Owners of small bathrooms want a painted washstand cabinet in a traditional country style. It has a drawer over a cupboard, a gently bowed front, shaped feet and carved ornament. A bowl basin and a tap stand on it, and it hides the pipes. Opened as well as closed, it should look like old joinery.

It stands against a wall in a heated room with steam and splashes, where the moisture content of wood can move by 4 percentage points. The fitter needs a 45 mm hole for the basin's waste and a 35 mm hole for the tap. The tap's body and back nut are 50 mm across. Waste and stop valves come out of the wall within a field 250 mm wide, centred on the cabinet, from 400 to 600 mm above the floor. Wall studs are 406 mm apart.

The maker is a small furniture shop with saws, planers, a CNC router, lathe, spindle moulder, veneer press, steam box and spray room. Its suppliers offer boards, stone, glass, mouldings, sheet metal, springs and fittings.

| Need | Target or limit |
|---|---|
| Yearly volume | 200 |
| Width | at most 800 mm |
| Depth from wall, with handles | at most 500 mm |
| Height without basin | at most 800 mm |
| Floor needed before the cupboard's face to open it | at most 400 mm |
| Mass, for two people on stairs | at most 30 kg |
| Basin to be accepted | up to 380 mm across |
| Load on the top | 500 N anywhere |
| Load on each cupboard level | 150 N, sag at most 2 mm |
| Drawer floor | at least 0.10 m² |
| Drawer opening, still held level | at least 200 mm |
| Drawer pull with 5 kg inside | at most 30 N |
| Cupboard opening angle | at least 110° |
| Child leaning on the open drawer | 250 N, no tipping |

The designer's answer:

## What the brief loads and moves

Three things shape this cabinet: a waste pipe that falls through the drawer's space, wood that swells, and a child on the open drawer.

Pine moves about 0.25% across the grain for each point of moisture, so 4 points give 1%. A 432 mm deep top swells 4.3 mm. The loaded drawer weighs about 7.8 kg, 2.8 of it the drawer itself.

## Choices that set the layout

| Question | Options | Result |
|---|---|---|
| Drawer round the waste | Short, full width: 623 × 99 mm = 0.062 m² | Under 0.10 m² |
| | **Two long bays beside a short one** | 2 × 200 × 260 + 200 × 99 = 0.124 m² |
| Cupboard front | One door, about 700 mm wide | Sweeps about 680 mm of floor |
| | **Two doors, 348.5 mm each** | Sweep 339 mm |
| Sides | Solid pine, 375 mm wide | Swells 3.8 mm in depth |
| | **Frame with a panel left free in its stiles** | Two 56 mm stiles swell 1.1 mm |
| Tipping | Ballast at the back | Needs about 10.6 kg: 32 kg in all |
| | **Screws into the studs** | About 56 N on the pair |
| Drawer slides | Ball-bearing slides | Light pull, but steel shows in an open drawer |
| | **Wooden runners, with PTFE strips on the drawer** | Right look, heavier pull |

The top is 711 × 432 mm and stands 724 mm high, so that a bowl on it ends at a usable height.

## Bowl, tap and pipes

The drain's 45 mm hole is on the centre line. The tap's 35 mm hole is 185 mm to the right and 149 mm further back, which puts it 237 mm from the drain. A 380 mm bowl and a 50 mm tap need 190 + 25 = 215 mm.

The drawer's middle back stands 54 mm in front of the drain's centre. Behind it the drawer is open, so the pipe stays clear as the drawer slides. The outer backs leave 97 mm to the cabinet's back for hoses and valves. The opening in the back is 300 mm wide and runs from 350 to 630 mm high. No lower rear rail crosses it.

## A drawer that stays level and straight

The drawer's sides run on past its backs to within 3 mm of the cabinet's back. At 240 mm of travel, 126 mm of them remain behind the front edge of the cross rail, with their ends under the kickers. With 1.5 mm of play the front drops 1.5 × 286 / 126 = 3.4 mm. The doors' tops lie 5 mm below the drawer.

Guides 6 mm thick keep the sides off the painted stiles, with 0.5 mm of play each side. At full travel 138 mm of side is still between them. A pull on one knob, 226 mm off centre, wedges only above a friction of 138 / (2 × 226) = 0.31. Waxed maple gives about 0.2.

Two turnbuttons behind the drawer hang 8 mm below the cross rail's top and meet its rebate at 240 mm. Turned aside from the cupboard, they let the drawer out for the plumber. Pushed home, the front's rebated ends stop against the guides.

## Doors that open in order

An astragal on the left door laps the right one by 3.5 mm. A quarter turn of the porcelain knob swings a steel tongue from behind the right door, with two pegs as stops. A spring compressed by 4.6 mm at 4.4 N/mm presses with 20 N, and its friction holds the knob where it is set. An elbow catch under the shelf holds the right door.

The butt hinges have their pins just outside the side faces, so the doors swing to 204°. The knuckles stay under the top's overhang.

## Letting the top swell

Two screws at the front hold the top in place. Six more pass through slots in the kickers, with 5 mm of play each way. The tap's nut has only 2 mm behind it, which covers about half of the 4 points, so the top must be fitted near the middle of its moisture range. Wall blocks 12 mm thick keep the top's rear edge 6.5 mm off the wall.

The two wall screws pass through 28 mm of rail, 6 mm of back and 12 mm of block. The pair, 406 mm apart like the studs, sits 20 mm to the right of centre, so that the right-hand screw head clears the tap's nut by 8 mm.

## Materials and processes at 200 a year

No dedicated tooling beyond drilling jigs pays at this volume. One router does most of the shaping, and shapes follow its cutters.

| Pieces | Material | Process and what it asks |
|---|---|---|
| Top | Edge-glued pine, 18 mm | Routed from an oversize panel; 3 mm rounded edges |
| Stiles, side rails, door frames, apron, top rail | Pine, mostly 19 to 22 mm | Sawn and routed; 6 mm tenons; notch points keep a 1.6 mm radius |
| Corner pieces, astragal, cleats, foot blocks | Pine | Sawn; the first two are rounded with stock cutters |
| Drawer front | Pine | Routed from a thick blank, flat at the back for its joints |
| Drawer sides, backs, dividers | Pine, 12 mm | Sawn and routed; one 82° dovetail angle |
| Cross rail, rear rail, runners, guides, kickers, turnbuttons, wall blocks | Maple | Sawn; joints, laps and slots are routed where needed; sliding faces stay unpainted |
| Side and door panels, back, drawer bottom | Plywood, 6 mm | Routed; panels have room at their edges |
| Floor, shelf | Plywood, 18 mm | Routed |
| Cartouche, sprigs | Maple | Carved with ball cutters, so no undercuts |
| Drawer knobs | Maple | Turned |
| Latch tongue | Mild steel, 4 mm | Laser-cut, ramp ground, zinc plated |
| Latch spring | Stainless steel | Coiled, closed ends |

Bought parts are the hinges, elbow catch, porcelain knob with spindle, screws, nuts, washers, nails, dowels, glides and PTFE strips.

## Building it from the open back

1. Glue each side frame round its panel. Add cleats, runner, kicker and guide.
2. Join the sides with the cross rail, then drop in the two dovetailed upper rails.
3. Dowel on the apron and corner pieces. Screw on the top from below.
4. Slide in the floor and shelf from behind. Add the foot blocks and glides.
5. Hang the doors and fit the latch and catch.
6. Screw the PTFE strips to the drawer's sides, slide the drawer in and fit its turnbuttons from behind.
7. Glue and nail on the back, which squares the case, and glue on the wall blocks.

## Check against the brief

| Target | Verdict |
|---|---|
| 200 a year | Not shown: no piece needs more special tooling than a drilling jig, but the hours per cabinet, carving included, must be set against the shop's capacity |
| Width 800 mm | Met: 711 mm |
| Depth 500 mm | Met: 450 mm from wall to drawer knobs |
| Height 800 mm | Met: 724 mm |
| Floor in front 400 mm | Met: 339 mm, at the astragal's edge |
| Mass 30 kg | Met by estimate: 0.020 m³ pine × 500 + 0.0145 m³ plywood × 650 + 0.0022 m³ maple × 700 + 0.5 kg fittings = 21.5 kg |
| Basin 380 mm | Met: 215 mm needed, 237 mm given |
| Top 500 N | Met by calculation: the rear rail's 28 × 22 mm waist, carrying it all alone, sees 500 × 660 / 4 / 2,259 = 37 MPa; maple breaks at about 100 |
| Cupboard level 150 N, sag 2 mm | Met by calculation: 0.7 mm over 620 mm, at a stiffness of 6,000 MPa, and 1.4 mm once creep doubles it |
| Drawer floor 0.10 m² | Met: 0.124 m² |
| Drawer opening 200 mm | Met: 240 mm |
| Drawer pull 30 N | Met by calculation on both knobs, to be tested with 5 kg inside: 0.1 × 7.8 × 9.81 = 8 N at first, and 25 N at 240 mm. Missed on one knob, where the guides' friction makes it 25 / (1 − 0.2 / 0.31) = 70 N: slicker guides and knobs nearer the middle must be worked out before release |
| Doors 110° | Met: 204° |
| Moisture, 4 points | Drawer met: it swells 1.0 mm in 1.5 mm of play. The four door stiles, 297 mm together, swell 3.0 mm, all of the gap between the doors, so they too must be fitted at mid-range |
| Steam and splashes | Open: grades of paint, glue and plywood, and a seal for the top's two holes, have yet to be specified |
| Child 250 N | Met by calculation, with (250 × 268 − 211 × 132) / 695 = 56 N on two 5 mm screws, but only when screwed to the wall; the drawer's own strength under this load is to be tested |

The heavier pull is the price of wooden runners. With wax alone, at a friction of 0.2, it would by estimate pass 30 N at about 185 mm and reach 50 N at 240 mm. PTFE strips, 8 mm wide and 3 mm thick, therefore take the place of wax under the drawer's sides and over their last 90 mm. Glue doesn't hold on PTFE, so screws with sunk heads fix them. The lower strips lie in grooves and stand only 0.5 mm proud, so that they hardly show in the open drawer; the upper ones stay inside the case. At a friction of about 0.1 the pull at 240 mm is 50 × 0.1 / 0.2 = 25 N, to be tested with 5 kg inside; the limit of 30 N allows a friction of 0.2 × 30 / 50 = 0.12. Standing loose, the cabinet tips with about 211 × 132 / 268 = 104 N on the front of the open drawer, or with about 45 N of pull at its knobs. The wall screws are therefore not optional. Pipes that come up from the floor need holes drilled in the floor and shelf by the fitter. The force that frees the right door depends on the bought catch's spring and is still to be tested.

design.py (build123d, millimetres) builds the pieces and their assembly, and ends with product, the parts list, where each made piece names the folder of its shop programs. Its other words: bodies: what moves as one, the first standing still; joins: how the copies of a body hold; joints: a tree, each at 0 in the pose drawn; after: joints that move first; holds_by: the pair that keeps a setting, or hand, or load; stops: copies that meet at the end of a range; springs: their two ends; order: each copy with the way it comes from, and how far; show: about six seconds of the product at work; carries: the load of its use; yearly: how many are made in a year; spec: the ratings, loads, sizes and flows of such a product. Part 1 of 2:

FILE: design.py
"""Painted washstand: a bow-fronted drawer over two panelled doors, with carved appliques."""
from functools import cache
from math import asin, degrees, radians, tan

from build123d import *


# Case; the doors' faces lie at y = 0
WIDTH, DEPTH, HEIGHT = 700, 395, 724
STOCK, PLY = 20, 6
FIT, ROOM = 0.2, 0.5  # play between glued cheeks, and at sawn ends and sliding edges
INNER = WIDTH / 2 - STOCK
GROOVE_W, GROOVE_D, STUB = PLY + FIT, 10, 9.5
RELIEF_R = 3  # at the tenons' roots, so that the shoulders close
BONE_R, BONE_IN = 1.6, 1  # dog-bones, which clear the inside corners of small joints
CORNER_R = 10
BOW = 26
BOW_R = (INNER**2 + BOW**2) / (2 * BOW)
BOW_Y = BOW_R - BOW
PAD_L, PAD_W, PAD_T, PAD_X = 46, 16, 3, 314

# Top: a panel of pine boards, edge-glued and sanded flat before it is shaped
TOP_T, OVERHANG, TOP_CORNER_R, TOP_REAR_R, TOP_EDGE_R = 18, 5.5, 14, 4, 3
CASE_H = HEIGHT - TOP_T
DRAIN_D, DRAIN_Y = 45, 185  # standard hole for a vessel basin's waste
TAP_D, TAP_X, TAP_Y = 35, 185, 334  # standard tap hole; a tap 50 across clears a bowl of 420

# Sides
STILE_W, SIDE_TOP_H, SIDE_RAIL_Z, ARCH_Z = 56, 70, 150, 25
SIDE_Y = (STOCK + DEPTH) / 2
SIDE_SPAN = DEPTH - STOCK - 2 * STILE_W
PANEL_LAP = 9

# Scallops, from the middle outward: x, height, corner radius
APRON_H, NOTCH_Z = 114, 84
NOTCH_R = 1.6  # the notches' points keep the cutter's radius
APRON_CUT = [(46, 28, 430), (123, 44, 55), (140, NOTCH_Z, NOTCH_R), (151, 40, 24), (264, 70, 42), (284, 24, 40), (286, PAD_T, 0)]
SIDE_CUT = [(0, NOTCH_Z, NOTCH_R), (11, 48, 24), (112, 70, 35), (127, ARCH_Z, 0)]

# Cross rails, runners, guides and kickers
RAIL_W, RAIL_T, LAP = 44, 22, 12
TENON_T, TENON_IN, MORTISE_D = 8, (10, 26), 14  # twin upright tenons, so far behind the front edge
RAIL_TAIL_W = 20
DRAWER_Z = 579
RAIL_Z = (DRAWER_Z - RAIL_T, CASE_H - RAIL_T)
REAR = DEPTH - PLY
RAIL_Y = (STOCK + RAIL_W / 2, REAR - RAIL_W / 2)
REBATE_Y = STOCK + RAIL_W - LAP
INSIDE_D, INSIDE_Y = REAR - STOCK, (REAR + STOCK) / 2
KICKER_X, KICKER_SPAN = INNER - RAIL_W / 2, INSIDE_D - 2 * RAIL_W
RUNNER_SCREW_Z, GUIDE_T, GUIDE_H = RAIL_Z[0] + RAIL_T / 2, 6, 16
WAIST_L, WAIST_D, WAIST_R = 560, 16, 8  # the rear rail is cut back for the tap's nut
WALL_HOLE, WALL_PITCH = 5.5, 406  # for the fitter's 5 mm screws, into studs at 16 in centres
WALL_SHIFT = 20  # the pair lies off centre, so that screw and driver pass the tap's nut
WALL_X, WALL_Z = [WALL_SHIFT + s * WALL_PITCH / 2 for s in (-1, 1)], CASE_H - RAIL_T / 2
WALL_BLOCK_L, WALL_BLOCK_T = 60, 12  # the blocks bear on the wall and leave the top room to swell
SLOT_PITCH, SLOT_PLAY, SLOT_IN, SINK_DEPTH = 115, 10, 8, 4  # inboard, so that a driver passes the runners
FRONT_SCREWS = [(-130, 8), (130, 8)]
TOP_SCREWS = FRONT_SCREWS + [(s * (KICKER_X - SLOT_IN), INSIDE_Y + k * SLOT_PITCH) for s in (-1, 1) for k in (-1, 0, 1)]

# Floor, shelf and back
SHELF_T, SHELF_Z, CLEAT_H, BLOCK_L = 18, 300, 24, 60
CLEAT_Z = [z - SHELF_T - CLEAT_H / 2 for z in (APRON_H, SHELF_Z)]
BACK_LAP, BACK_Z = 12, APRON_H - SHELF_T
PIPE_HOLE, PIPE_Z = (300, 280, 20), 490  # takes the waste, and stop valves to 203 apart and 600 high with their roses
BACK_NAILS = [(s * (INNER + BACK_LAP / 2), z) for s in (-1, 1) for z in (140, 310, 480, 650)] + [
    (x, z) for x in (-140, 140) for z in (APRON_H - SHELF_T / 2, CASE_H - RAIL_T / 2)]

# Fastenings
SMALL_SCREW, LARGE_SCREW, PAN_SCREW = 3, 4, 4.8
SMALL_PILOT, LARGE_PILOT, PAN_PILOT, LARGE_CLEAR, PAN_CLEAR, PAN_SINK = 2, 2.8, 3.3, 4.2, 5.2, 10.5
SHORT_SCREW_L, HINGE_SCREW_L, CLEAT_SCREW_L = 16, 20, 35
SHORT_PILOT_DEPTH, PILOT_DEPTH, TOP_PILOT_DEPTH = 14.5, 16, 14.5
DOWEL_D, DOWEL_L, DOWEL_IN = 8, 30, 12
DOWEL_X = INNER + STOCK / 2
CORNER_Z, CORNER_DOWELS, APRON_DOWELS = (DRAWER_Z + CASE_H) / 2, (-30, 30), (35, 98)
DOWEL_Z = [*APRON_DOWELS, *(CORNER_Z + z for z in CORNER_DOWELS)]

# Drawer; its sides run on PTFE strips and between waxed guides, clear of the paint
DRAWER_W, DRAWER_PLAY, BEAD_H, BEAD_RISE = 2 * INNER - 2, 1.5, 8, 2.5
DRAWER_H = RAIL_Z[1] - DRAWER_Z - DRAWER_PLAY
KNOB_X, KNOB_Z, KNOB_D, KNOB_L, KNOB_FOOT_D = 226, 55, 38, 29, 26
KNOB_SCREW_L, KNOB_SCREW_IN, KNOB_PILOT_DEPTH, KNOB_SINK = 50, 16.5, 18, 1.5  # the head is sunk under the face
KNOB_TURN = degrees(asin(KNOB_X / BOW_R))
CARTOUCHE_Z = 55
BOX_T, HOUSING_D, BOTTOM_Z, DIVIDER_H = 12, 5, 13, 76
TAIL_W, TAIL_L, TAIL_ANGLE, TAIL_PITCH, TAILS = 14, 12, 82, 24, 4
TAIL_Z = [DRAWER_H / 2 + (k - (TAILS - 1) / 2) * TAIL_PITCH for k in range(TAILS)]
BOX_OUT, BOX_END = INNER - GUIDE_T - ROOM, REAR - 3  # the sides run on past the backs, to carry the open drawer
BOX_X = BOX_OUT - BOX_T
STRIP_W, STRIP_T, UPPER_STRIP_L = 8, 3, 90  # PTFE, for a light pull; the upper strips stay inside the case
STRIP_PROUD, STRIP_SINK = 0.5, 0.5  # the lower strips lie in grooves; the screws' heads stay clear of the runners
STRIP_SCREW_L, STRIP_PILOT_DEPTH = 12, 9.7  # they end below the groove for the drawer's bottom
STRIP_X, LOWER_STRIP_Y, UPPER_STRIP_Y = BOX_X + BOX_T / 2, (STOCK + BOX_END) / 2, BOX_END - UPPER_STRIP_L / 2
LOWER_STRIP_SCREWS, UPPER_STRIP_SCREWS = (-170, -85, 0, 85, 170), (-30, 30)
LIP_Y = STOCK - TAIL_L - ROOM  # the front's rebated ends stop against the guides
BAY = (2 * BOX_X - 2 * BOX_T) / 3
DIVIDER_X = (BAY + BOX_T) / 2
TRAVEL = 240  # until the turnbuttons behind it meet the cross rail; turned aside, they let the drawer out
BUTTON_W, BUTTON_T, BUTTON_R = 22, 10, 4
BUTTON_SCREW_D, BUTTON_SCREW_L, BUTTON_HOLE = 6, 35, 6.5  # M6, right through back and button into a lock nut
BUTTON_WASHER, WAVE_WASHER = (6.4, 18, 1.6), (6.4, 12, 0.5)  # ISO 7093 and DIN 137 M6: bore, outside, thickness
WAVE_GAP = 0.7  # the nut leaves the wave washer half pressed, for the button's friction
BUTTON_PIVOT, BUTTON_UP, BUTTON_DOWN = 18, 35, 45  # its longer end hangs down by its own weight
BUTTON_Y, BUTTON_Z = REBATE_Y + TRAVEL, DRAWER_Z + BOTTOM_Z + PLY + BUTTON_PIVOT
BOX_BACK_Y = BUTTON_Y - BOX_T / 2  # tap, hoses and valves stand behind the backs
WELL_Y, WELL_R = 125, 8  # the middle bay is short, to pass the drain
BOX_BACKS = [(-BAY - BOX_T, BOX_BACK_Y), (0, WELL_Y), (BAY + BOX_T, BOX_BACK_Y)]
BOTTOM_NAILS = [(x + k * BAY / 4, y) for x, y in BOX_BACKS for k in (-1, 1)]
BRAD_Z = [BOTTOM_Z + PLY + k * DIVIDER_H / 4 for k in (1, 3)]  # brads pin the sides to the housed backs

# Doors, drawn about the middle of their openings
DOOR_X, DOOR_Z, DOOR_H, DOOR_T, DOOR_RAIL_L = 179, 345, 458, 19, 200
DOOR_GAP = 3  # room under the astragal for the four stiles to swell
HINGE_EDGE, MEETING_EDGE = WIDTH / 2 - DOOR_X, DOOR_GAP / 2 - DOOR_X
OPENING_W, OPENING_H, CROWN_R, SHOULDER_R = 270, 406, 270, 85
COVE_R, BEAD_R, OVOLO_R = 5, 3, 5
BEAD_IN, SIGHT_IN, REBATE_IN = 10, 18, 8  # inward from the moulding's outer edge
DOOR_TENON_W, DOOR_TENON_Y, DOOR_MORTISE_D = 28, 202, 20
DOOR_MORTISE_L = DOOR_TENON_W - 1.4  # its round ends meet the tenon's corners and place the rail
SPRIG_Z = 348
ASTRAGAL_W, ASTRAGAL_T, ASTRAGAL_R, ASTRAGAL_END_R, ASTRAGAL_X = 18, 8, 6, 7, -4

# Loose-pin butt hinges, 35 mm
HINGE_L, HINGE_Z, LEAF_W, LEAF_T, LEAF_R, KNUCKLE_D, PIN_D = 35, 158, 16, 2, 3, 5, 2.4
HINGE_X, HINGE_Y = (WIDTH + KNUCKLE_D) / 2, (DOOR_T + STOCK) / 2
LEAF_SCREW_IN, LEAF_SCREWS = 10, (-10, 10)
DOOR_SWING = 204  # until the door's rounded edge meets the side

# Turn latch on the left door and elbow catch on the right one
LATCH_X, LATCH_Z, LATCH_KNOB_D = -25, 350, 30
SPINDLE_D, SPINDLE_FLATS, SPINDLE_TAIL = 6, 4.5, 15  # M6
SHANK_D, SPINDLE_HOLE = 8, 8.5  # the shank's end is the tongue's shoulder
WASHER_BORE, WASHER_D, WASHER_T, WASHER_SEAT, SEAT_DEPTH = 8.4, 16, 1.6, 16.5, 10  # ISO 7089 M8, and one of nylon under the knob
TONGUE_L, TONGUE_W, TONGUE_T, TONGUE_PLAY = 42, 18, 4, 0.3
TONGUE_GAP = 1  # behind the stiles, for paint and swelling
RAMP_H, RAMP_ANGLE = 2, 25  # the tongue's leading edge draws the doors together
SPRING_D, SPRING_WIRE, SPRING_COILS, SPRING_FREE = 11, 1.1, 3, 14  # about 20 N, for the knob's friction
SPRING_Y, TONGUE_Y = DOOR_T - SEAT_DEPTH + WASHER_T, DOOR_T + TONGUE_GAP
SPRING_L, SHANK_L, NUT_Y = TONGUE_Y - SPRING_Y, WASHER_T + TONGUE_Y, TONGUE_Y + TONGUE_T
PEG_D, PEG_L, PEG_IN = 6, 20, 13  # two pegs end the quarter turn; the latched tongue lies on the lower
PEGS = [(LATCH_X + k * (TONGUE_W + PEG_D) / 2, LATCH_Z - k * (TONGUE_W + PEG_D) / 2) for k in (1, -1)]
CATCH_X, CATCH_W, CATCH_T, CATCH_SCREWS = 26, 32, 2, (-10, 10)
PIVOT_OUT, PIVOT_DOWN, LIP_OUT, STRIKE_SCREW_OUT = 8, 7, 15, 25
CATCH_Z = SHELF_Z - SHELF_T - PIVOT_DOWN
STRIKE_SCREW_Y = DOOR_T + PIVOT_OUT + STRIKE_SCREW_OUT

# Carvings. Outline: x, y, bulge of the arc that ends there. Lobe: x, y, length, width, rise, angle.
# Scroll: rows of x, y, width, rise. Vein: three points.
GROUND_T, VEIN_R, VEIN_DEPTH = 5, 1.6, 0.9
CARTOUCHE_EDGE = [
    (0, 44, 0), (19, 38, 1.5), (30, 33, -0.5), (37, 26, 2), (30, 15, -1), (41, 6, -3.5), (57, 23, 0.5), (67, 22, 3),
    (73, 13, -1), (81, 5, 2), (86, -3, -0.5), (74, -11, 1), (75, -15, -1.5), (97, -13, -1), (101, -2, -1.5), (115, -11, 2.5),
    (131, -35, 3), (112, -32, -2), (92, -37, 2), (86, -31, -1), (56, -23, 2), (32, -20, 7), (27, -17, -1.5), (23, -23, -1),
    (22, -32, 0.5), (0, -42, 2.5)]
CARTOUCHE_LOBES = [(72, -1, 32, 19, 3.5, 25), (58, 10, 36, 23, 8, 55), (44, -21, 23, 14, 4.5, -10), (106, -9, 21, 12, 3.5, -50),
                   (29, 25, 19, 9, 3.5, 55), (98, -32, 19, 9, 2.5, 10), (42, -8, 66, 22, 3.5, -24)]
CARTOUCHE_SCROLLS = [
    [(14, 2, 10, 2), (36, -8, 9, 4), (58, -17, 9, 4.2), (84, -21, 11, 5.2), (108, -19, 16, 7), (122, -24, 12, 5), (133, -38, 4, 1)],
    [(8, 27, 9, 2), (22, 14, 12, 5.5), (35, 2, 10, 4.8), (50, -3, 9, 4.2), (65, 1, 6, 2.5), (70, 9, 4, 1)],
    [(52, -18, 4, 1), (70, -26, 6, 2.5), (90, -28, 6, 2.5), (114, -26, 4, 1)]]
CARTOUCHE_CREST = [(0, 41, 9, 4), (12, 39, 8, 3.6), (24, 33, 7, 3.2), (33, 29, 7, 3.2), (40, 23, 5, 2)]
CARTOUCHE_VEINS = [[(73, 8), (76, 2), (80, -3)], [(103, -6), (107, -8), (109, -12)], [(38, -20), (43, -23), (50, -22)],
                   [(29, 29), (25, 24), (23, 17)]]
SHIELD, BOSS = (0, 0, 92, 56, 6.5, 90), (0, 1, 55, 31, 9, 90)
SHIELD_FRAME, SHIELD_FLOOR, STUDS, STUD_D = [(16, 29), (19, 15)], 7.5, [(0, 36), (-24, 3), (24, 3)], 9
SPRIG_EDGE = [
    (5, -57, 0), (-3, -31, 3), (-8, -28, -1), (-23, -7, 7), (-33, 13, 4), (-25, 22, 2), (-22, 26, -1), (-21, 37, 1.5), (-12, 41, 1),
    (2, 58, 4), (21, 31, 8), (31, 6, 6), (30, -4, -1.5), (31, -15, 0.5), (24, -32, 4), (11, -34, 1), (7, -38, -2), (15, -52, -1.5), (5, -57, 2)]
SPRIG_LOBES = [(-2, 2, 96, 34, 3, 90), (-13, 27, 36, 19, 4, -60), (-22, 9, 32, 22, 4.5, -50), (10, 42, 36, 21, 7, -65),
               (-5, 38, 28, 12, 5, -58), (2, 39, 34, 15, 7, -58), (-6, 50, 9, 8, 3.8, 30), (21, -5, 23, 11, 3.5, 15),
               (18, -14, 29, 11, 4.5, 15), (19, -24, 27, 19, 8, 15), (-10, 3, 15, 11, 5, -70), (-13, -12, 33, 21, 8, -80),
               (16, 10, 48, 26, 9, 50)]
SPRIG_SCROLLS = [[(12, -59, 12, 4.5), (3, -42, 9, 4), (0, -25, 8, 3.8), (1, -6, 11, 5.2), (7, 10, 13, 6.2), (19, 20, 10, 4)],
                 [(-1, 2, 4, 1), (0, 14, 9, 4), (8, 23, 10, 4.2), (20, 27, 8, 3.2), (28, 23, 4, 1)]]
SPRIG_VEINS = [[(-28, 12), (-24, 6), (-21, 1)], [(-25, 17), (-20, 11), (-16, 6)], [(-19, 33), (-15, 25), (-10, 17)],
               [(-14, 35), (-11, 30), (-7, 24)], [(6, -8), (11, 3), (20, 13)], [(13, -4), (18, 2), (25, 8)],
               [(-16, -11), (-11, -12), (-8, -20)], [(1, -24), (3, -38), (8, -49)], [(7, 52), (13, 46), (16, 38)]]

BASE = (Align.CENTER, Align.CENTER, Align.MIN)
SUB, COMMON = Mode.SUBTRACT, Mode.INTERSECT


# Shared features

def block(x, y, z, mode=Mode.ADD):
    """A box between two values on each axis."""
    with Locations((min(x), min(y), min(z))):
        Box(*(abs(b - a) for a, b in (x, y, z)), align=Align.MIN, mode=mode)


def holes(points, way, d, depth):
    """Holes drilled from the points into the face that looks this way."""
    with Locations(*[Plane(p, z_dir=way) for p in points]):
        Hole(d / 2, depth)


def tenons(shoulder, length, width):
    """Outline of a tenon at each end of a rail, relieved at its root."""
    with BuildSketch() as s:
        Rectangle(2 * (shoulder + length), width)
        with GridLocations(2 * (shoulder + RELIEF_R), width, 2, 2):
            Circle(RELIEF_R, mode=SUB)
    return s.sketch


def dovetail(width):
    """One tail, its wide end on the X axis."""
    with BuildSketch() as s:
        Trapezoid(width, TAIL_L, TAIL_ANGLE, align=(Align.CENTER, Align.MIN))
    return s.sketch


def tail_neck(width):
    return width - 2 * TAIL_L / tan(radians(TAIL_ANGLE))


def dovetail_socket(width):
    """Open toward +X, and ending in the cutter's cone."""
    with BuildPart() as p:
        with BuildSketch(Plane.ZY):
            add(dovetail(width))
        extrude(amount=-BOX_T)
        with BuildSketch():
            add(dovetail(width))
            split(bisect_by=Plane.YZ)
        revolve(axis=Axis.Y)
    return p.part


def bowed(width, rear, out=0):
    """Plan from the bow of the front back to a straight rear edge."""
    with BuildSketch() as s:
        with Locations((0, BOW_Y)):
            Circle(BOW_R + out)
        with Locations((0, rear)):
            Rectangle(width, 2 * DEPTH, align=(Align.CENTER, Align.MAX), mode=COMMON)
    return s.sketch


def scallop(half):
    """The waste under a scalloped rail."""
    rows = [(-x, z, r) for x, z, r in half[::-1] if x] + half
    with BuildSketch() as s:
        with BuildLine():
            edge = FilletPolyline(*[r[:2] for r in rows], radius=[r[2] for r in rows[1:-1]])
            Line(edge @ 0, edge @ 1)
        make_face()
    return s.sketch


def turned(points):
    """A solid of revolution about Z, from points of radius and height."""
    with BuildPart() as p:
        with BuildSketch(Plane.XZ):
            Polygon(*points, align=None)
        revolve()
    return p.part


# Sides: Y is the height over the floor, Z runs from the inner face outward

def side_stile(rail_in):
    socket = dovetail_socket(RAIL_TAIL_W)
    with BuildPart() as p:
        block((0, STILE_W), (PAD_T, CASE_H), (0, STOCK))
        with BuildSketch(Plane((STILE_W, 0, STOCK / 2), (0, 1, 0), (1, 0, 0))):
            SlotCenterPoint((CASE_H, 0), (ARCH_Z, 0), GROOVE_W)
        extrude(amount=-GROOVE_D, mode=SUB)
        with Locations(Plane((rail_in, CASE_H - RAIL_T / 2, TAIL_L), (0, 1, 0), (-1, 0, 0))):
            add(socket, mode=SUB)
        holes([(rail_in, z, 0) for z in CLEAT_Z], (0, 0, -1), LARGE_PILOT, PILOT_DEPTH)
    return p.part


def make_right_front_stile():
    with BuildPart() as p:
        add(side_stile(RAIL_Y[0] - STOCK))
        with BuildSketch():
            with Locations(*[(x, RAIL_Z[0] + RAIL_T / 2) for x in TENON_IN]):
                Rectangle(TENON_T + FIT, RAIL_T + FIT)
                with GridLocations(TENON_T + FIT - 2 * BONE_IN, RAIL_T + FIT - 2 * BONE_IN, 2, 2):
                    Circle(BONE_R)
        extrude(amount=MORTISE_D, mode=SUB)
        hinges = [DOOR_Z - HINGE_Z, DOOR_Z + HINGE_Z]
        with BuildSketch(Plane.YZ):
            with Locations(*[(z, STOCK) for z in hinges]):
                RectangleRounded(HINGE_L + FIT, 2 * LEAF_W + FIT, LEAF_R)
        extrude(amount=LEAF_T, mode=SUB)
        holes([(0, z + k, STOCK - LEAF_SCREW_IN) for z in hinges for k in LEAF_SCREWS], (-1, 0, 0), SMALL_PILOT, HINGE_SCREW_L + 1)
        holes([(0, z, STOCK / 2) for z in DOWEL_Z], (-1, 0, 0), DOWEL_D, DOWEL_L - DOWEL_IN + ROOM)
    return p.part


def make_left_front_stile():
    return mirror(make_right_front_stile(), Plane.YZ)


def make_left_rear_stile():
    with BuildPart() as p:
        add(side_stile(DEPTH - RAIL_Y[1]))
        block((0, PLY), (0, CASE_H), (0, BACK_LAP), SUB)
        holes([(DEPTH - RAIL_Y[1], RUNNER_SCREW_Z, 0)], (0, 0, -1), LARGE_PILOT, PILOT_DEPTH)
    return p.part


def make_right_rear_stile():
    return mirror(make_left_rear_stile(), Plane.YZ)


def side_rail(grooved, far):
    """A rail between two heights, with stub tenons, and the panel's groove in the first."""
    with BuildPart() as p:
        block((-SIDE_SPAN / 2, SIDE_SPAN / 2), (grooved, far), (0, STOCK))
        with Locations((0, (grooved + far) / 2, STOCK / 2)):
            Box(SIDE_SPAN + 2 * STUB, abs(far - grooved), PLY)
        with Locations((0, grooved, STOCK / 2)):
            Box(DEPTH, 2 * GROOVE_D, GROOVE_W, mode=SUB)
    return p.part


def make_side_top_rail():
    return side_rail(CASE_H - SIDE_TOP_H, CASE_H)


def make_side_bottom_rail():
    with BuildPart() as p:
        add(side_rail(SIDE_RAIL_Z, ARCH_Z))
        extrude(scallop(SIDE_CUT), STOCK, dir=(0, 0, 1), mode=SUB)
    return p.part


def make_side_panel():
    with BuildPart() as p:
        with BuildSketch():
            with Locations((0, SIDE_RAIL_Z - GROOVE_D)):
                Rectangle(SIDE_SPAN + 2 * PANEL_LAP, CASE_H - SIDE_TOP_H - SIDE_RAIL_Z + GROOVE_D + PANEL_LAP,
                          align=(Align.CENTER, Align.MIN))
        extrude(amount=PLY)
    return p.part

# Frames over and under the drawer

def make_cross_rail():
    """Twin tenons at the ends, and a rebate for the runners along the inner edge."""
    with BuildPart() as p:
        with BuildSketch():
            Rectangle(2 * INNER, RAIL_W)
            with Locations(*[(0, y - RAIL_W / 2) for y in TENON_IN]):
                Rectangle(2 * (INNER + MORTISE_D - ROOM), TENON_T)
                with GridLocations(2 * (INNER + BONE_IN), TENON_T + 2 * BONE_IN, 2, 2):
                    Circle(BONE_R, mode=SUB)
        extrude(amount=RAIL_T)
        block((-INNER, INNER), (RAIL_W / 2 - LAP, RAIL_W), (RAIL_T / 2, RAIL_T), SUB)
    return p.part


def upper_rail(plan):
    """Lap dovetails at the ends tie the sides together; the kickers lie under the rebated inner edge."""
    with BuildPart() as p:
        extrude(plan, RAIL_T / 2, dir=(0, 0, 1))
        with BuildSketch(Plane.XY.offset(RAIL_T / 2)):
            add(plan)
            with PolarLocations(INNER + TAIL_L, 2):
                add(dovetail(RAIL_TAIL_W - FIT), rotation=90)
            with GridLocations(2 * (INNER + BONE_IN), tail_neck(RAIL_TAIL_W - FIT) + 2 * BONE_IN, 2, 2):
                Circle(BONE_R, mode=SUB)
        extrude(amount=RAIL_T / 2)
        block((-INNER, INNER), (RAIL_W / 2 - LAP, RAIL_W), (0, RAIL_T / 2), SUB)
    return p.part

def make_top_rail():
    plan = bowed(2 * INNER, STOCK + RAIL_W).translate((0, -RAIL_Y[0]))
    with BuildPart() as p:
        add(upper_rail(plan))
        with Locations(*[Plane((x, y - RAIL_Y[0], 0), z_dir=(0, 0, -1)) for x, y in FRONT_SCREWS]):
            CounterBoreHole(PAN_CLEAR / 2, PAN_SINK / 2, SINK_DEPTH)
    return p.part


def make_rear_rail():
    """The plumbed-in stand is screwed to the wall through it."""
    with BuildSketch() as plan:
        Rectangle(2 * INNER, RAIL_W)
        with Locations((0, RAIL_W / 2)):
            RectangleRounded(WAIST_L, 2 * WAIST_D, WAIST_R, mode=SUB)
    with BuildPart() as p:
        add(upper_rail(plan.sketch))
        holes([(-x, -RAIL_W / 2, RAIL_T / 2) for x in WALL_X], (0, -1, 0), WALL_HOLE, RAIL_W)
    return p.part


def make_runner():
    """Lapped on the cross rail and screwed to the rear stile; countersunk in both faces, it serves either side."""
    with BuildPart() as p:
        block((-STOCK / 2, STOCK / 2), (REBATE_Y + ROOM, REAR - ROOM), (0, RAIL_T))
        block((-STOCK, STOCK), (0, REBATE_Y + LAP + FIT), (0, RAIL_T / 2), SUB)
        with Locations(*[Plane((s * STOCK / 2, RAIL_Y[1], RAIL_T / 2), z_dir=(s, 0, 0)) for s in (-1, 1)]):
            CounterSinkHole(LARGE_CLEAR / 2, LARGE_SCREW, counter_sink_angle=90)
    return p.part


def make_drawer_guide():
    with BuildPart() as p:
        block((-GUIDE_T / 2, GUIDE_T / 2), (LIP_Y, REAR - ROOM), (0, GUIDE_H))
    return p.part


def make_kicker():
    """Holds the open drawer level; in its slots the top's screws follow the swelling of the boards."""
    with BuildPart() as p:
        Box(RAIL_W, KICKER_SPAN + 2 * (LAP - ROOM), RAIL_T, align=BASE)
        for s in (-1, 1):
            block((-RAIL_W, RAIL_W), (s * (KICKER_SPAN / 2 - FIT), s * DEPTH), (RAIL_T / 2, RAIL_T), SUB)
        for width, depth in ((PAN_SINK, SINK_DEPTH), (PAN_CLEAR, RAIL_T)):
            with BuildSketch():
                with Locations((-SLOT_IN, 0)), GridLocations(0, SLOT_PITCH, 1, 3):
                    SlotCenterToCenter(SLOT_PLAY, width, rotation=90)
            extrude(amount=depth, mode=SUB)
    return p.part


def make_top():
    with BuildPart() as p:
        with BuildSketch() as plan:
            add(bowed(WIDTH + 2 * OVERHANG, DEPTH + OVERHANG, OVERHANG))
            fillet(plan.vertices().sort_by(Axis.Y)[:2], TOP_CORNER_R)
            fillet(plan.vertices().sort_by(Axis.Y)[-2:], TOP_REAR_R)
        extrude(amount=TOP_T)
        fillet(p.edges().filter_by(Plane.XY), TOP_EDGE_R)
        holes([(0, DRAIN_Y, TOP_T)], (0, 0, 1), DRAIN_D, TOP_T)
        holes([(TAP_X, TAP_Y, TOP_T)], (0, 0, 1), TAP_D, TOP_T)
        holes(TOP_SCREWS, (0, 0, -1), PAN_PILOT, TOP_PILOT_DEPTH)
    return p.part


# Inside of the case

def make_cleat():
    with BuildPart() as p:
        Box(INSIDE_D - 2 * ROOM, CLEAT_H, STOCK, align=BASE)
        with Locations(*[Plane((y - INSIDE_Y, 0, 0), z_dir=(0, 0, -1)) for y in RAIL_Y]):
            CounterSinkHole(LARGE_CLEAR / 2, LARGE_SCREW, counter_sink_angle=90)
    return p.part


def make_floor():
    with BuildPart() as p:
        with BuildSketch():
            Rectangle(2 * (INNER - ROOM), INSIDE_D)
        extrude(amount=SHELF_T)
    return p.part


def make_shelf():
    with BuildPart() as p:
        add(make_floor())
        holes([(CATCH_X + k, STRIKE_SCREW_Y - INSIDE_Y, 0) for k in CATCH_SCREWS], (0, 0, -1), SMALL_PILOT, SHORT_PILOT_DEPTH)
    return p.part


def make_foot_block():
    with BuildPart() as p:
        Box(STOCK, STOCK, BLOCK_L, align=BASE)
    return p.part


# Pieces that face the front: Y is up, Z runs from the back face toward the user

def make_back():
    with BuildPart() as p:
        with BuildSketch():
            with Locations((0, BACK_Z)):
                Rectangle(2 * (INNER + BACK_LAP - ROOM), CASE_H - BACK_Z, align=(Align.CENTER, Align.MIN))
            with Locations((0, PIPE_Z)):
                RectangleRounded(*PIPE_HOLE, mode=SUB)
        extrude(amount=PLY)
        holes([(x, WALL_Z, PLY) for x in WALL_X], (0, 0, 1), WALL_HOLE, PLY)
    return p.part


def make_wall_block():
    """Glued behind the back, so that a wall screw clamps rail, back and block solidly to the wall."""
    with BuildPart() as p:
        Box(WALL_BLOCK_L, STOCK, WALL_BLOCK_T, align=BASE)
        Hole(WALL_HOLE / 2)
    return p.part


def make_apron():
    with BuildPart() as p:
        block((-WIDTH / 2, WIDTH / 2), (PAD_T, APRON_H), (0, STOCK))
        fillet(p.edges().filter_by(Axis.Y).group_by(Axis.Z)[-1], CORNER_R)
        extrude(scallop(APRON_CUT), STOCK, dir=(0, 0, 1), mode=SUB)
        holes([(s * DOWEL_X, z, 0) for s in (-1, 1) for z in APRON_DOWELS], (0, 0, -1), DOWEL_D, DOWEL_IN + ROOM)
    return p.part


def make_corner_piece():
    with BuildPart() as p:
        Box(STOCK, CASE_H - DRAWER_Z, STOCK, align=BASE)
        fillet(p.edges().filter_by(Axis.Y).group_by(Axis.Z)[-1].sort_by(Axis.X)[-1], CORNER_R)
        holes([(0, z, 0) for z in CORNER_DOWELS], (0, 0, -1), DOWEL_D, DOWEL_IN + ROOM)
    return p.part


# Drawer: Z = 0 is its lower edge

def knob_seat(s):
    """Where a knob stands, square to the bow."""
    return Pos(0, BOW_Y, KNOB_Z) * Rot(Z=s * KNOB_TURN) * Pos(0, -BOW_R, 0) * Rot(X=90)


def bow_section():
    """The drawer front in section: radius from the bow's centre, and height."""
    with BuildSketch() as s:
        with BuildLine():
            inner = BOW_R - BOW - STOCK - 1
            Polyline((BOW_R, BEAD_H), (BOW_R, DRAWER_H), (inner, DRAWER_H), (inner, 0), (BOW_R, 0))
            ThreePointArc((BOW_R, 0), (BOW_R + BEAD_RISE, BEAD_H / 2), (BOW_R, BEAD_H))
        make_face()
    return s.sketch


def make_drawer_front():
    socket = dovetail_socket(TAIL_W)
    with BuildPart() as p:
        with BuildSketch(Plane.XZ.offset(-BOW_Y)):
            add(bow_section())
        revolve(axis=Axis((0, BOW_Y, 0), (0, 0, 1)))
        block((-DRAWER_W / 2, DRAWER_W / 2), (-2 * BOW, STOCK), (-1, DRAWER_H + 1), COMMON)
        with BuildSketch(Plane.XZ.offset(-STOCK)):
            with Locations((0, BOTTOM_Z)):
                Rectangle(DRAWER_W, PLY + ROOM, align=(Align.CENTER, Align.MIN))
            with Locations((-DIVIDER_X, BOTTOM_Z), (DIVIDER_X, BOTTOM_Z)):
                RectangleRounded(BOX_T + FIT, PLY + DIVIDER_H + RELIEF_R, RELIEF_R, align=(Align.CENTER, Align.MIN))
        extrude(amount=HOUSING_D, mode=SUB)
        for s in (-1, 1):
            block((s * BOX_OUT, s * INNER), (LIP_Y, STOCK), (0, DRAWER_H), SUB)
            with Locations(*[Pos(s * (BOX_X + HOUSING_D), STOCK - TAIL_L, z) * Rot(Y=90 - 90 * s) for z in TAIL_Z]):
                add(socket, mode=SUB)
            with Locations(knob_seat(s) * Pos(Z=KNOB_SCREW_IN - KNOB_SCREW_L - KNOB_SINK) * Rot(X=180)):
                CounterSinkHole(LARGE_CLEAR / 2, LARGE_SCREW + KNOB_SINK, counter_sink_angle=90)
    return p.part


def make_right_drawer_side():
    """X runs rearward, Y up, and Z from the inner face outward."""
    tail = dovetail(TAIL_W - FIT).rotate(Axis.Z, -90)
    with BuildPart() as p:
        with BuildSketch():
            with Locations((STOCK, 0)):
                Rectangle(BOX_END - STOCK, DRAWER_H, align=Align.MIN)
            with Locations(*[(STOCK - TAIL_L, z) for z in TAIL_Z]):
                add(tail)
            with Locations(*[(STOCK - BONE_IN, z) for z in TAIL_Z]), GridLocations(0, tail_neck(TAIL_W - FIT) + 2 * BONE_IN, 1, 2):
                Circle(BONE_R, mode=SUB)
        extrude(amount=BOX_T)
        block((0, STOCK), (0, DRAWER_H), (0, HOUSING_D), SUB)
        block((0, BOX_END), (BOTTOM_Z, BOTTOM_Z + PLY + ROOM), (0, HOUSING_D), SUB)
        block((0, BOX_END), (0, STRIP_PROUD), (0, BOX_T), SUB)
        block((0, BOX_END), (0, STRIP_T), ((BOX_T - STRIP_W - FIT) / 2, (BOX_T + STRIP_W + FIT) / 2), SUB)
        block((BOX_END - UPPER_STRIP_L, BOX_END), (DRAWER_H - STRIP_T, DRAWER_H), (0, BOX_T), SUB)
        holes([(LOWER_STRIP_Y + k, STRIP_T, BOX_T / 2) for k in LOWER_STRIP_SCREWS], (0, -1, 0), SMALL_PILOT, STRIP_PILOT_DEPTH)
        holes([(UPPER_STRIP_Y + k, DRAWER_H - STRIP_T, BOX_T / 2) for k in UPPER_STRIP_SCREWS], (0, 1, 0),
              SMALL_PILOT, STRIP_PILOT_DEPTH)
        with Locations((BOX_BACK_Y, BOTTOM_Z, 0)):
            Box(BOX_T + FIT, DRAWER_H, HOUSING_D, align=(Align.CENTER, Align.MIN, Align.MIN), mode=SUB)
    return p.part


def make_left_drawer_side():
    return mirror(make_right_drawer_side(), Plane.YZ)


def make_drawer_divider():
    with BuildPart() as p:
        block((-BOX_T / 2, BOX_T / 2), (STOCK - HOUSING_D, BOX_BACK_Y + 1.5 * BOX_T), (-DIVIDER_H / 2, DIVIDER_H / 2))
        with Locations((BOX_T / 2, BOX_BACK_Y), (-BOX_T / 2, WELL_Y)):
            Box(2 * HOUSING_D, BOX_T + FIT, DIVIDER_H, mode=SUB)
    return p.part


def make_middle_back():
    with BuildPart() as p:
        Box(BAY + 2 * (HOUSING_D - ROOM), BOX_T, DIVIDER_H, align=BASE)
    return p.part


def make_drawer_back():
    with BuildPart() as p:
        add(make_middle_back())
        holes([(0, BOX_T / 2, BUTTON_PIVOT)], (0, 1, 0), BUTTON_HOLE, BOX_T)
    return p.part


def make_turnbutton():
    with BuildPart() as p:
        with BuildSketch():
            with Locations((0, (BUTTON_UP - BUTTON_DOWN) / 2)):
                RectangleRounded(BUTTON_W, BUTTON_UP + BUTTON_DOWN, BUTTON_R)
        extrude(amount=BUTTON_T)
        Hole(BUTTON_HOLE / 2)
    return p.part


def make_drawer_bottom():
    with BuildPart() as p:
        with BuildSketch():
            fore = STOCK - HOUSING_D + ROOM
            with Locations((0, fore)):
                Rectangle(2 * (BOX_X + HOUSING_D - ROOM), BUTTON_Y - ROOM - fore, align=(Align.CENTER, Align.MIN))
            with Locations((0, WELL_Y + BOX_T / 2)):
                RectangleRounded(BAY, DEPTH, WELL_R, align=(Align.CENTER, Align.MIN), mode=SUB)
        extrude(amount=PLY)
    return p.part


def knob_profile():
    """Radius and height, from the tip of the boss to the foot."""
    rim, foot = KNOB_D / 2, KNOB_FOOT_D / 2
    with BuildLine() as line:
        RadiusArc((0, KNOB_L), (5, 25.5), 5.5)
        RadiusArc((5, 25.5), (13.5, 22), 13)
        Line((13.5, 22), (rim - 2.5, 22))
        RadiusArc((rim - 2.5, 22), (rim, 19.5), 2.5)
        FilletPolyline((rim, 19.5), (rim, 16.5), (8, 13.5), (8, 5.5), (foot, 4), (foot, 0), radius=[2.5, 4, 3, 2])
    return line.line


def make_drawer_knob():
    profile = knob_profile()
    with BuildPart() as p:
        with BuildSketch(Plane.XZ):
            with BuildLine():
                add(profile)
                Polyline((KNOB_FOOT_D / 2, 0), (0, 0), (0, KNOB_L))
            make_face()
        revolve()
        holes([(0, 0, 0)], (0, 0, -1), LARGE_PILOT, KNOB_PILOT_DEPTH)
    return p.part


# Doors: the hinge edge lies toward +X

def opening(inward=0):
    """The outline of the moulding, so far inside its outer edge."""
    with BuildSketch() as s:
        Rectangle(OPENING_W - 2 * inward, 2 * OPENING_H)
        for k in (-1, 1):
            with Locations((0, k * (OPENING_H / 2 - CROWN_R))):
                Circle(CROWN_R - inward, mode=COMMON)
        fillet(s.vertices(), SHOULDER_R - inward)
    return s.sketch


@cache
def moulded_opening():
    """What the cutters take from a door frame: a cove, a bead, an ovolo, and the panel's rebate behind."""
    cove, bead = DOOR_T - COVE_R, DOOR_T - COVE_R - BEAD_R
    with BuildPart() as p:
        with BuildSketch(Plane.XZ.shift_origin((OPENING_W / 2, 0, 0))):
            with BuildLine():
                RadiusArc((0, DOOR_T), (-COVE_R, cove), COVE_R)
                Line((-COVE_R, cove), (BEAD_R - BEAD_IN, cove))
                RadiusArc((BEAD_R - BEAD_IN, cove), (-BEAD_IN, bead), -BEAD_R)
                Line((-BEAD_IN, bead), (OVOLO_R - SIGHT_IN, bead))
                RadiusArc((OVOLO_R - SIGHT_IN, bead), (-SIGHT_IN, PLY), -OVOLO_R)
                Polyline((-SIGHT_IN, PLY), (-SIGHT_IN - 1, PLY), (-SIGHT_IN - 1, DOOR_T), (0, DOOR_T))
            make_face()
        sweep(path=opening().wire())
        extrude(opening(SIGHT_IN + 0.5), DOOR_T, dir=(0, 0, 1))
        extrude(opening(REBATE_IN), PLY, dir=(0, 0, 1))
    return p.part


def door_stile(s, edge):
    with BuildPart() as p:
        block((s * DOOR_RAIL_L / 2, edge), (-DOOR_H / 2, DOOR_H / 2), (0, DOOR_T))
        add(moulded_opening(), mode=SUB)
        with BuildSketch(Plane.YZ.offset(s * DOOR_RAIL_L / 2)):
            with Locations((-DOOR_TENON_Y, 1.5 * PLY), (DOOR_TENON_Y, 1.5 * PLY)):
                SlotCenterToCenter(DOOR_MORTISE_L, GROOVE_W)
        extrude(amount=s * DOOR_MORTISE_D, mode=SUB)
    return p.part


def make_hinge_stile():
    with BuildPart() as p:
        add(door_stile(1, HINGE_EDGE))
        fillet(p.edges().group_by(Axis.X)[-1].sort_by(Axis.Z)[-1], CORNER_R)
        with BuildSketch():
            with Locations((HINGE_EDGE, -HINGE_Z), (HINGE_EDGE, HINGE_Z)):
                RectangleRounded(2 * LEAF_W + FIT, HINGE_L + FIT, LEAF_R)
        extrude(amount=LEAF_T, mode=SUB)
        holes([(HINGE_EDGE - LEAF_SCREW_IN, s * HINGE_Z + k, 0) for s in (-1, 1) for k in LEAF_SCREWS],
              (0, 0, -1), SMALL_PILOT, LEAF_T + SHORT_PILOT_DEPTH)
    return p.part


def make_knob_stile():
    """The left door's meeting stile; that door hangs turned end for end."""
    with BuildPart() as p:
        add(door_stile(-1, MEETING_EDGE))
        with Locations(Plane((-DOOR_X - LATCH_X, DOOR_Z - LATCH_Z, 0), z_dir=(0, 0, -1))):
            CounterBoreHole(SPINDLE_HOLE / 2, WASHER_SEAT / 2, SEAT_DEPTH)
        holes([(-DOOR_X - x, DOOR_Z - z, 0) for x, z in PEGS], (0, 0, -1), PEG_D, PEG_IN)
    return p.part


def make_catch_stile():
    with BuildPart() as p:
        add(door_stile(-1, MEETING_EDGE))
        holes([(CATCH_X + k - DOOR_X, CATCH_Z - DOOR_Z, 0) for k in CATCH_SCREWS], (0, 0, -1), SMALL_PILOT, SHORT_PILOT_DEPTH)
    return p.part


def make_door_rail():
    with BuildPart() as p:
        block((-DOOR_RAIL_L / 2, DOOR_RAIL_L / 2), (DOOR_H / 4, DOOR_H / 2), (0, DOOR_T))
        with BuildSketch(Plane((0, DOOR_TENON_Y, PLY))):
            add(tenons(DOOR_RAIL_L / 2, DOOR_MORTISE_D - ROOM, DOOR_TENON_W))
        extrude(amount=PLY)
        add(moulded_opening(), mode=SUB)
    return p.part


def make_door_panel():
    with BuildPart() as p:
        extrude(opening(REBATE_IN + ROOM), PLY, dir=(0, 0, 1))
    return p.part


def make_astragal():
    with BuildPart() as p:
        with BuildSketch():
            RectangleRounded(ASTRAGAL_W, DOOR_H, ASTRAGAL_END_R)
        extrude(amount=ASTRAGAL_T)
        fillet(p.edges().group_by(Axis.Z)[-1], ASTRAGAL_R)
    return p.part


def make_latch_tongue():
    with BuildPart() as p:
        with BuildSketch():
            reach = TONGUE_L - TONGUE_W / 2
            SlotCenterPoint((reach / 2, 0), (reach, 0), TONGUE_W)
            add(flatted(TONGUE_PLAY), mode=SUB)
        extrude(amount=TONGUE_T)
        split(bisect_by=Plane(Location((0, -TONGUE_W / 2, TONGUE_T - RAMP_H), (RAMP_ANGLE, 0, 0))), keep=Keep.BOTTOM)
    return p.part


def make_latch_spring():
    with BuildPart() as p:
        Cylinder(SPRING_D / 2, SPRING_L, align=BASE)
        Hole(SPRING_D / 2 - SPRING_WIRE)
    return p.part

def flatted(play=0):
    """The section of the latch spindle's tail."""
    with BuildSketch() as s:
        Circle((SPINDLE_D + play) / 2)
        Rectangle(2 * SPINDLE_D, SPINDLE_FLATS + play, mode=COMMON)
    return s.sketch


# Carvings: Z = 0 is the face that they are glued to

def carved_outline(rows, mirrored=False):
    with BuildSketch() as s:
        with BuildLine():
            for a, b in zip(rows, rows[1:]):
                SagittaArc(a[:2], b[:2], b[2])
            if mirrored:
                mirror(about=Plane.YZ)
        make_face()
    return s.sketch


def arch_radius(width, rise):
    return (width**2 / 4 + rise**2) / (2 * rise)


def lobe(x, y, length, width, rise, angle, ground):
    """An oval swelling that rises from the ground."""
    r = arch_radius(width, rise)
    with BuildPart() as p:
        with BuildSketch(Plane.XZ):
            Ellipse(length * r / width, r)
            split(bisect_by=Plane.XZ)
        revolve(axis=Axis.X)
    return p.part.moved(Location((x, y, ground + rise - r), (0, 0, angle)))


def strand(rows):
    """A loft through upright circles: x, y, z, radius."""
    with BuildPart() as p:
        for k, (x, y, z, r) in enumerate(rows):
            a, b = rows[max(k - 1, 0)], rows[min(k + 1, len(rows) - 1)]
            with BuildSketch(Plane((x, y, z), (0, 0, -1), (b[0] - a[0], b[1] - a[1], 0))):
                Circle(r)
        loft()
    return p.part


def scroll(rows, ground):
    """A curved rib that swells and tapers."""
    return strand([(x, y, ground(x) + rise - arch_radius(w, rise), arch_radius(w, rise)) for x, y, w, rise in rows])


def surface(part, x, y):
    return max(hit.Z for hit, _ in part.find_intersection_points(Axis((x, y, 0), (0, 0, 1))))


def vein(part, points):
    """A gouge stroke that follows the surface and runs out at both ends."""
    path = Edge.make_three_point_arc(*points)
    stations = [(path @ (k / 4), depth * VEIN_DEPTH) for k, depth in enumerate((-0.4, 0.8, 1, 0.8, -0.4))]
    return strand([(p.X, p.Y, surface(part, p.X, p.Y) + VEIN_R - depth, VEIN_R) for p, depth in stations])


def cartouche_ground(x):
    return GROUND_T - x**2 / (2 * BOW_R)

def make_cartouche():
    """Shield, fruit and leaves; its back is hollowed to the drawer's bow."""
    ground = cartouche_ground
    crest = [(-x, *rest) for x, *rest in CARTOUCHE_CREST[:0:-1]] + CARTOUCHE_CREST
    with BuildPart() as p:
        with Locations(Location((0, 0, -BOW_R), (90, 0, 0))):
            Cylinder(BOW_R + GROUND_T, DRAWER_H + 20)
        Box(WIDTH / 2, 2 * DRAWER_H, 4 * STOCK, mode=COMMON)
        add(lobe(*SHIELD, GROUND_T))
        add(scroll(crest, ground))
        for s in (-1, 1):
            for x, y, length, width, rise, angle in CARTOUCHE_LOBES:
                add(lobe(s * x, y, length, width, rise, s * angle, ground(x)))
            for rows in CARTOUCHE_SCROLLS:
                add(scroll([(s * x, *rest) for x, *rest in rows], ground))
            for points in CARTOUCHE_VEINS:
                add(vein(p.part, [(s * x, y) for x, y in points]), mode=SUB)
        for x, y in STUDS:
            add(lobe(x, y, STUD_D + 1, STUD_D, 2.5, 0, surface(p.part, x, y) - 1.2))
        with BuildSketch(Plane.XY.offset(SHIELD_FLOOR)):
            for radii in SHIELD_FRAME:
                Ellipse(*radii)
        extrude(amount=STOCK, mode=SUB)
        add(lobe(*BOSS, GROUND_T))
        extrude(carved_outline(CARTOUCHE_EDGE, True), STOCK, both=True, mode=COMMON)
        with Locations(Location((0, 0, -BOW_R), (90, 0, 0))):
            Cylinder(BOW_R, 2 * DRAWER_H, mode=SUB)
    return p.part


@cache
def make_right_sprig():
    with BuildPart() as p:
        Box(OPENING_W / 2, OPENING_H / 2, GROUND_T, align=BASE)
        for row in SPRIG_LOBES:
            add(lobe(*row, GROUND_T))
        for rows in SPRIG_SCROLLS:
            add(scroll(rows, lambda x: GROUND_T))
        for points in SPRIG_VEINS:
            add(vein(p.part, points), mode=SUB)
        extrude(carved_outline(SPRIG_EDGE), STOCK, dir=(0, 0, 1), mode=COMMON)
    return p.part


def make_left_sprig():
    return mirror(make_right_sprig(), Plane.YZ)


# Bought parts

def make_wood_screw(d, length):
    return turned([(0, 0), (0, -length), (0.1, -length), (d / 2, 1.2 * d - length), (d / 2, -d / 2), (d, 0)])


def make_top_screw():
    """Pan head, 4.8 x 32."""
    r = PAN_SCREW / 2
    return turned([(0, -32), (0.5, -32), (r, -28.2), (r, 0), (4.55, 0), (4.55, 2.3), (3, 3.95), (0, 3.95)])


def make_button_screw():
    """Button head, M6."""
    r = BUTTON_SCREW_D / 2
    return turned([(0, -BUTTON_SCREW_L), (r, -BUTTON_SCREW_L), (r, 0), (5.25, 0), (5.25, 0.5), (4.75, 1.3), (2.2, 3.3), (0, 3.3)])


def make_nail():
    return turned([(0, -25), (0.8, -23), (0.8, 0), (1.8, 0), (1.8, 0.6), (0, 0.6)])


def make_brad():
    """A lost head, driven flush."""
    return turned([(0, -30), (0.8, -28), (0.8, -1.6), (1.1, -0.8), (1.1, 0), (0, 0)])


def make_dowel(d, length):
    with BuildPart() as p:
        Cylinder((d - 0.05) / 2, length, align=BASE)
        chamfer(p.edges().filter_by(GeomType.CIRCLE), 0.8)
    return p.part


def make_drawer_strip(length, screws):
    """PTFE; Z = 0 is the face that slides."""
    with BuildPart() as p:
        Box(STRIP_W, length, STRIP_T, align=BASE)
        with Locations(*[Plane((0, y, 0), z_dir=(0, 0, -1)) for y in screws]):
            CounterSinkHole(SMALL_SCREW / 2 + 0.1, SMALL_SCREW + STRIP_SINK, counter_sink_angle=90)
    return p.part


def make_foot_pad():
    with BuildPart() as p:
        Box(PAD_L, PAD_W, PAD_T, align=BASE)
    return p.part


def hinge_leaf(s, knuckles, bore):
    """The pin lies along Y; s is the side of it on which the leaf lies."""
    pitch, r = HINGE_L / 5, KNUCKLE_D / 2
    with BuildPart() as p:
        with BuildSketch(Plane.XY.offset(s * r)):
            with Locations((-r, 0)):
                RectangleRounded(2 * LEAF_W, HINGE_L, LEAF_R)
            split(bisect_by=Plane.YZ.offset(-r - FIT), keep=Keep.BOTTOM)
            with Locations(*[(-r, k * pitch) for k in knuckles]):
                Rectangle(KNUCKLE_D - 1, pitch - 0.1)
        extrude(amount=-s * LEAF_T)
        with Locations(*[Location((0, k * pitch, 0), (90, 0, 0)) for k in knuckles]):
            Cylinder(r, pitch - 0.1)
            Cylinder(bore / 2, pitch, mode=SUB)
        with Locations(*[Plane((-r - LEAF_SCREW_IN, k, s * (r - LEAF_T)), z_dir=(0, 0, -s)) for k in LEAF_SCREWS]):
            CounterSinkHole(SMALL_SCREW / 2 + 0.1, SMALL_SCREW, counter_sink_angle=90)
    return p.part


def make_case_leaf():
    return hinge_leaf(-1, (-2, 0, 2), PIN_D - 0.02)


def make_door_leaf():
    return hinge_leaf(1, (-1, 1), PIN_D + 0.1)


def make_hinge_pin():
    end = HINGE_L / 2 - 0.05
    return turned([(0, -end), (PIN_D / 2, -end), (PIN_D / 2, end), (2.2, end), (2.2, end + 0.8), (0, end + 0.8)])


def make_porcelain_knob():
    r = LATCH_KNOB_D / 2
    with BuildPart() as p:
        with BuildSketch(Plane.XZ):
            with BuildLine():
                Polyline((7, 3), (SPINDLE_D / 2, 3), (SPINDLE_D / 2, 24), (7.5, 24))
                Spline((7.5, 24), (r, 17), (11, 11), (7, 3), tangents=((1, -0.3), (0, -1)))
            make_face()
        revolve()
    return p.part


def make_knob_spindle():
    """Cap, ferrule, shank and flatted M6 tail of the porcelain knob; the nut clamps the tongue on the shank's shoulder."""
    r, shank = SPINDLE_D / 2, SHANK_D / 2
    with BuildPart() as p:
        with BuildSketch(Plane.XZ):
            with BuildLine():
                Polyline((0, -SHANK_L), (shank, -SHANK_L), (shank, 0), (9, 0), (8, 3), (r, 3), (r, 24), (7.5, 24))
                RadiusArc((7.5, 24), (2, 28), -7.5)
                RadiusArc((2, 28), (0, 30), -2)
                Line((0, 30), (0, -SHANK_L))
            make_face()
        revolve()
        with BuildSketch(Plane.XY.offset(-SHANK_L)):
            add(flatted())
        extrude(amount=-SPINDLE_TAIL)
    return p.part


def make_washer(bore, d, t):
    return turned([(bore / 2, 0), (d / 2, 0), (d / 2, t), (bore / 2, t)])


def make_lock_nut():
    with BuildPart() as p:
        with BuildSketch():
            RegularPolygon(5, 6, major_radius=False)
        extrude(amount=5.2)
        Cylinder(4.5, 7, align=BASE)
        Hole(SPINDLE_D / 2)
    return p.part


def make_catch_base():
    """Elbow catch, about its pivot; the return spring is inside the unit."""
    with BuildPart() as p:
        block((-CATCH_W / 2, CATCH_W / 2), (-PIVOT_OUT, CATCH_T - PIVOT_OUT), (-10, 4.5))
        for s in (-1, 1):
            block((s * 3.1, s * 4.6), (-PIVOT_OUT, 4), (-4, 4))
        Cylinder(1.5, 8, rotation=(0, 90, 0))
        with Locations(*[Plane((k, CATCH_T - PIVOT_OUT, 0), z_dir=(0, 1, 0)) for k in CATCH_SCREWS]):
            CounterSinkHole(SMALL_SCREW / 2 + 0.1, SMALL_SCREW, counter_sink_angle=90)
    return p.part


def make_catch_hook():
    """The barb bears level with the pivot, so a pull on the door can't lift it."""
    barb = LIP_OUT + CATCH_T + 0.3
    with BuildPart() as p:
        with BuildSketch(Plane.YZ):
            Polygon((0, 4), (-3, -2), (2, -24), (5, -24), (4, -8), (barb + 13, -8), (barb + 13, -5), (barb + 1, 2), (barb, 2),
                    (barb, -3), (8, -3), align=None)
            Circle(4.2)
            Circle(1.55, mode=SUB)
        extrude(amount=3, both=True)
    return p.part


def make_catch_strike():
    with BuildPart() as p:
        block((-CATCH_W / 2, CATCH_W / 2), (LIP_OUT, STRIKE_SCREW_OUT + 8), (PIVOT_DOWN - CATCH_T, PIVOT_DOWN))
        block((-5, 5), (LIP_OUT, LIP_OUT + CATCH_T), (-2, PIVOT_DOWN))
        with Locations(*[Plane((k, STRIKE_SCREW_OUT, PIVOT_DOWN - CATCH_T), z_dir=(0, 0, -1)) for k in CATCH_SCREWS]):
            CounterSinkHole(SMALL_SCREW / 2 + 0.1, SMALL_SCREW, counter_sink_angle=90)
    return p.part


# Places; s is -1 on the left and 1 on the right

def facing(at, way):
    return Plane(at, z_dir=way).location


def side(s, y, z=0, x=INNER):
    return Plane((s * x, y, z), (0, s, 0), (s, 0, 0)).location


def front(x, y, z, s=1):
    return Plane((x, y, z), (s, 0, 0), (0, -1, 0)).location


def door(s):
    return front(s * DOOR_X, DOOR_T, DOOR_Z, s)


SIDES, UP, DOWN, FORE, AFT = (-1, 1), (0, 0, 1), (0, 0, -1), (0, -1, 0), (0, 1, 0)
HINGES = [(s, DOOR_Z + k * HINGE_Z) for s in SIDES for k in (-1, 1)]
LEAF_HOLES = [(s * (WIDTH / 2 - LEAF_SCREW_IN), z + k) for s, z in HINGES for k in LEAF_SCREWS]
CATCH_AT = (CATCH_X, DOOR_T + PIVOT_OUT, CATCH_Z)
BUTTONS = [(x, BUTTON_Y + BUTTON_T, BUTTON_Z) for x, _ in BOX_BACKS[::2]]
BUTTON_SEATS = [facing(at, AFT) for at in BUTTONS]
BUTTON_HEADS = [facing((x, BUTTON_Y - BOX_T, z), FORE) for x, _, z in BUTTONS]
ON_WASHER = Pos(Z=BUTTON_WASHER[2])

if __name__ == "__main__":
    drawer = Pos(Z=DRAWER_Z)
    side_top_rail, side_bottom_rail, side_panel = make_side_top_rail(), make_side_bottom_rail(), make_side_panel()
    runner, guide, kicker, cleat = make_runner(), make_drawer_guide(), make_kicker(), make_cleat()
    corner_piece, foot_block, wall_block, button = make_corner_piece(), make_foot_block(), make_wall_block(), make_turnbutton()
    divider, drawer_back, drawer_knob = make_drawer_divider(), make_drawer_back(), make_drawer_knob()
    hinge_stile, door_rail, door_panel = make_hinge_stile(), make_door_rail(), make_door_panel()
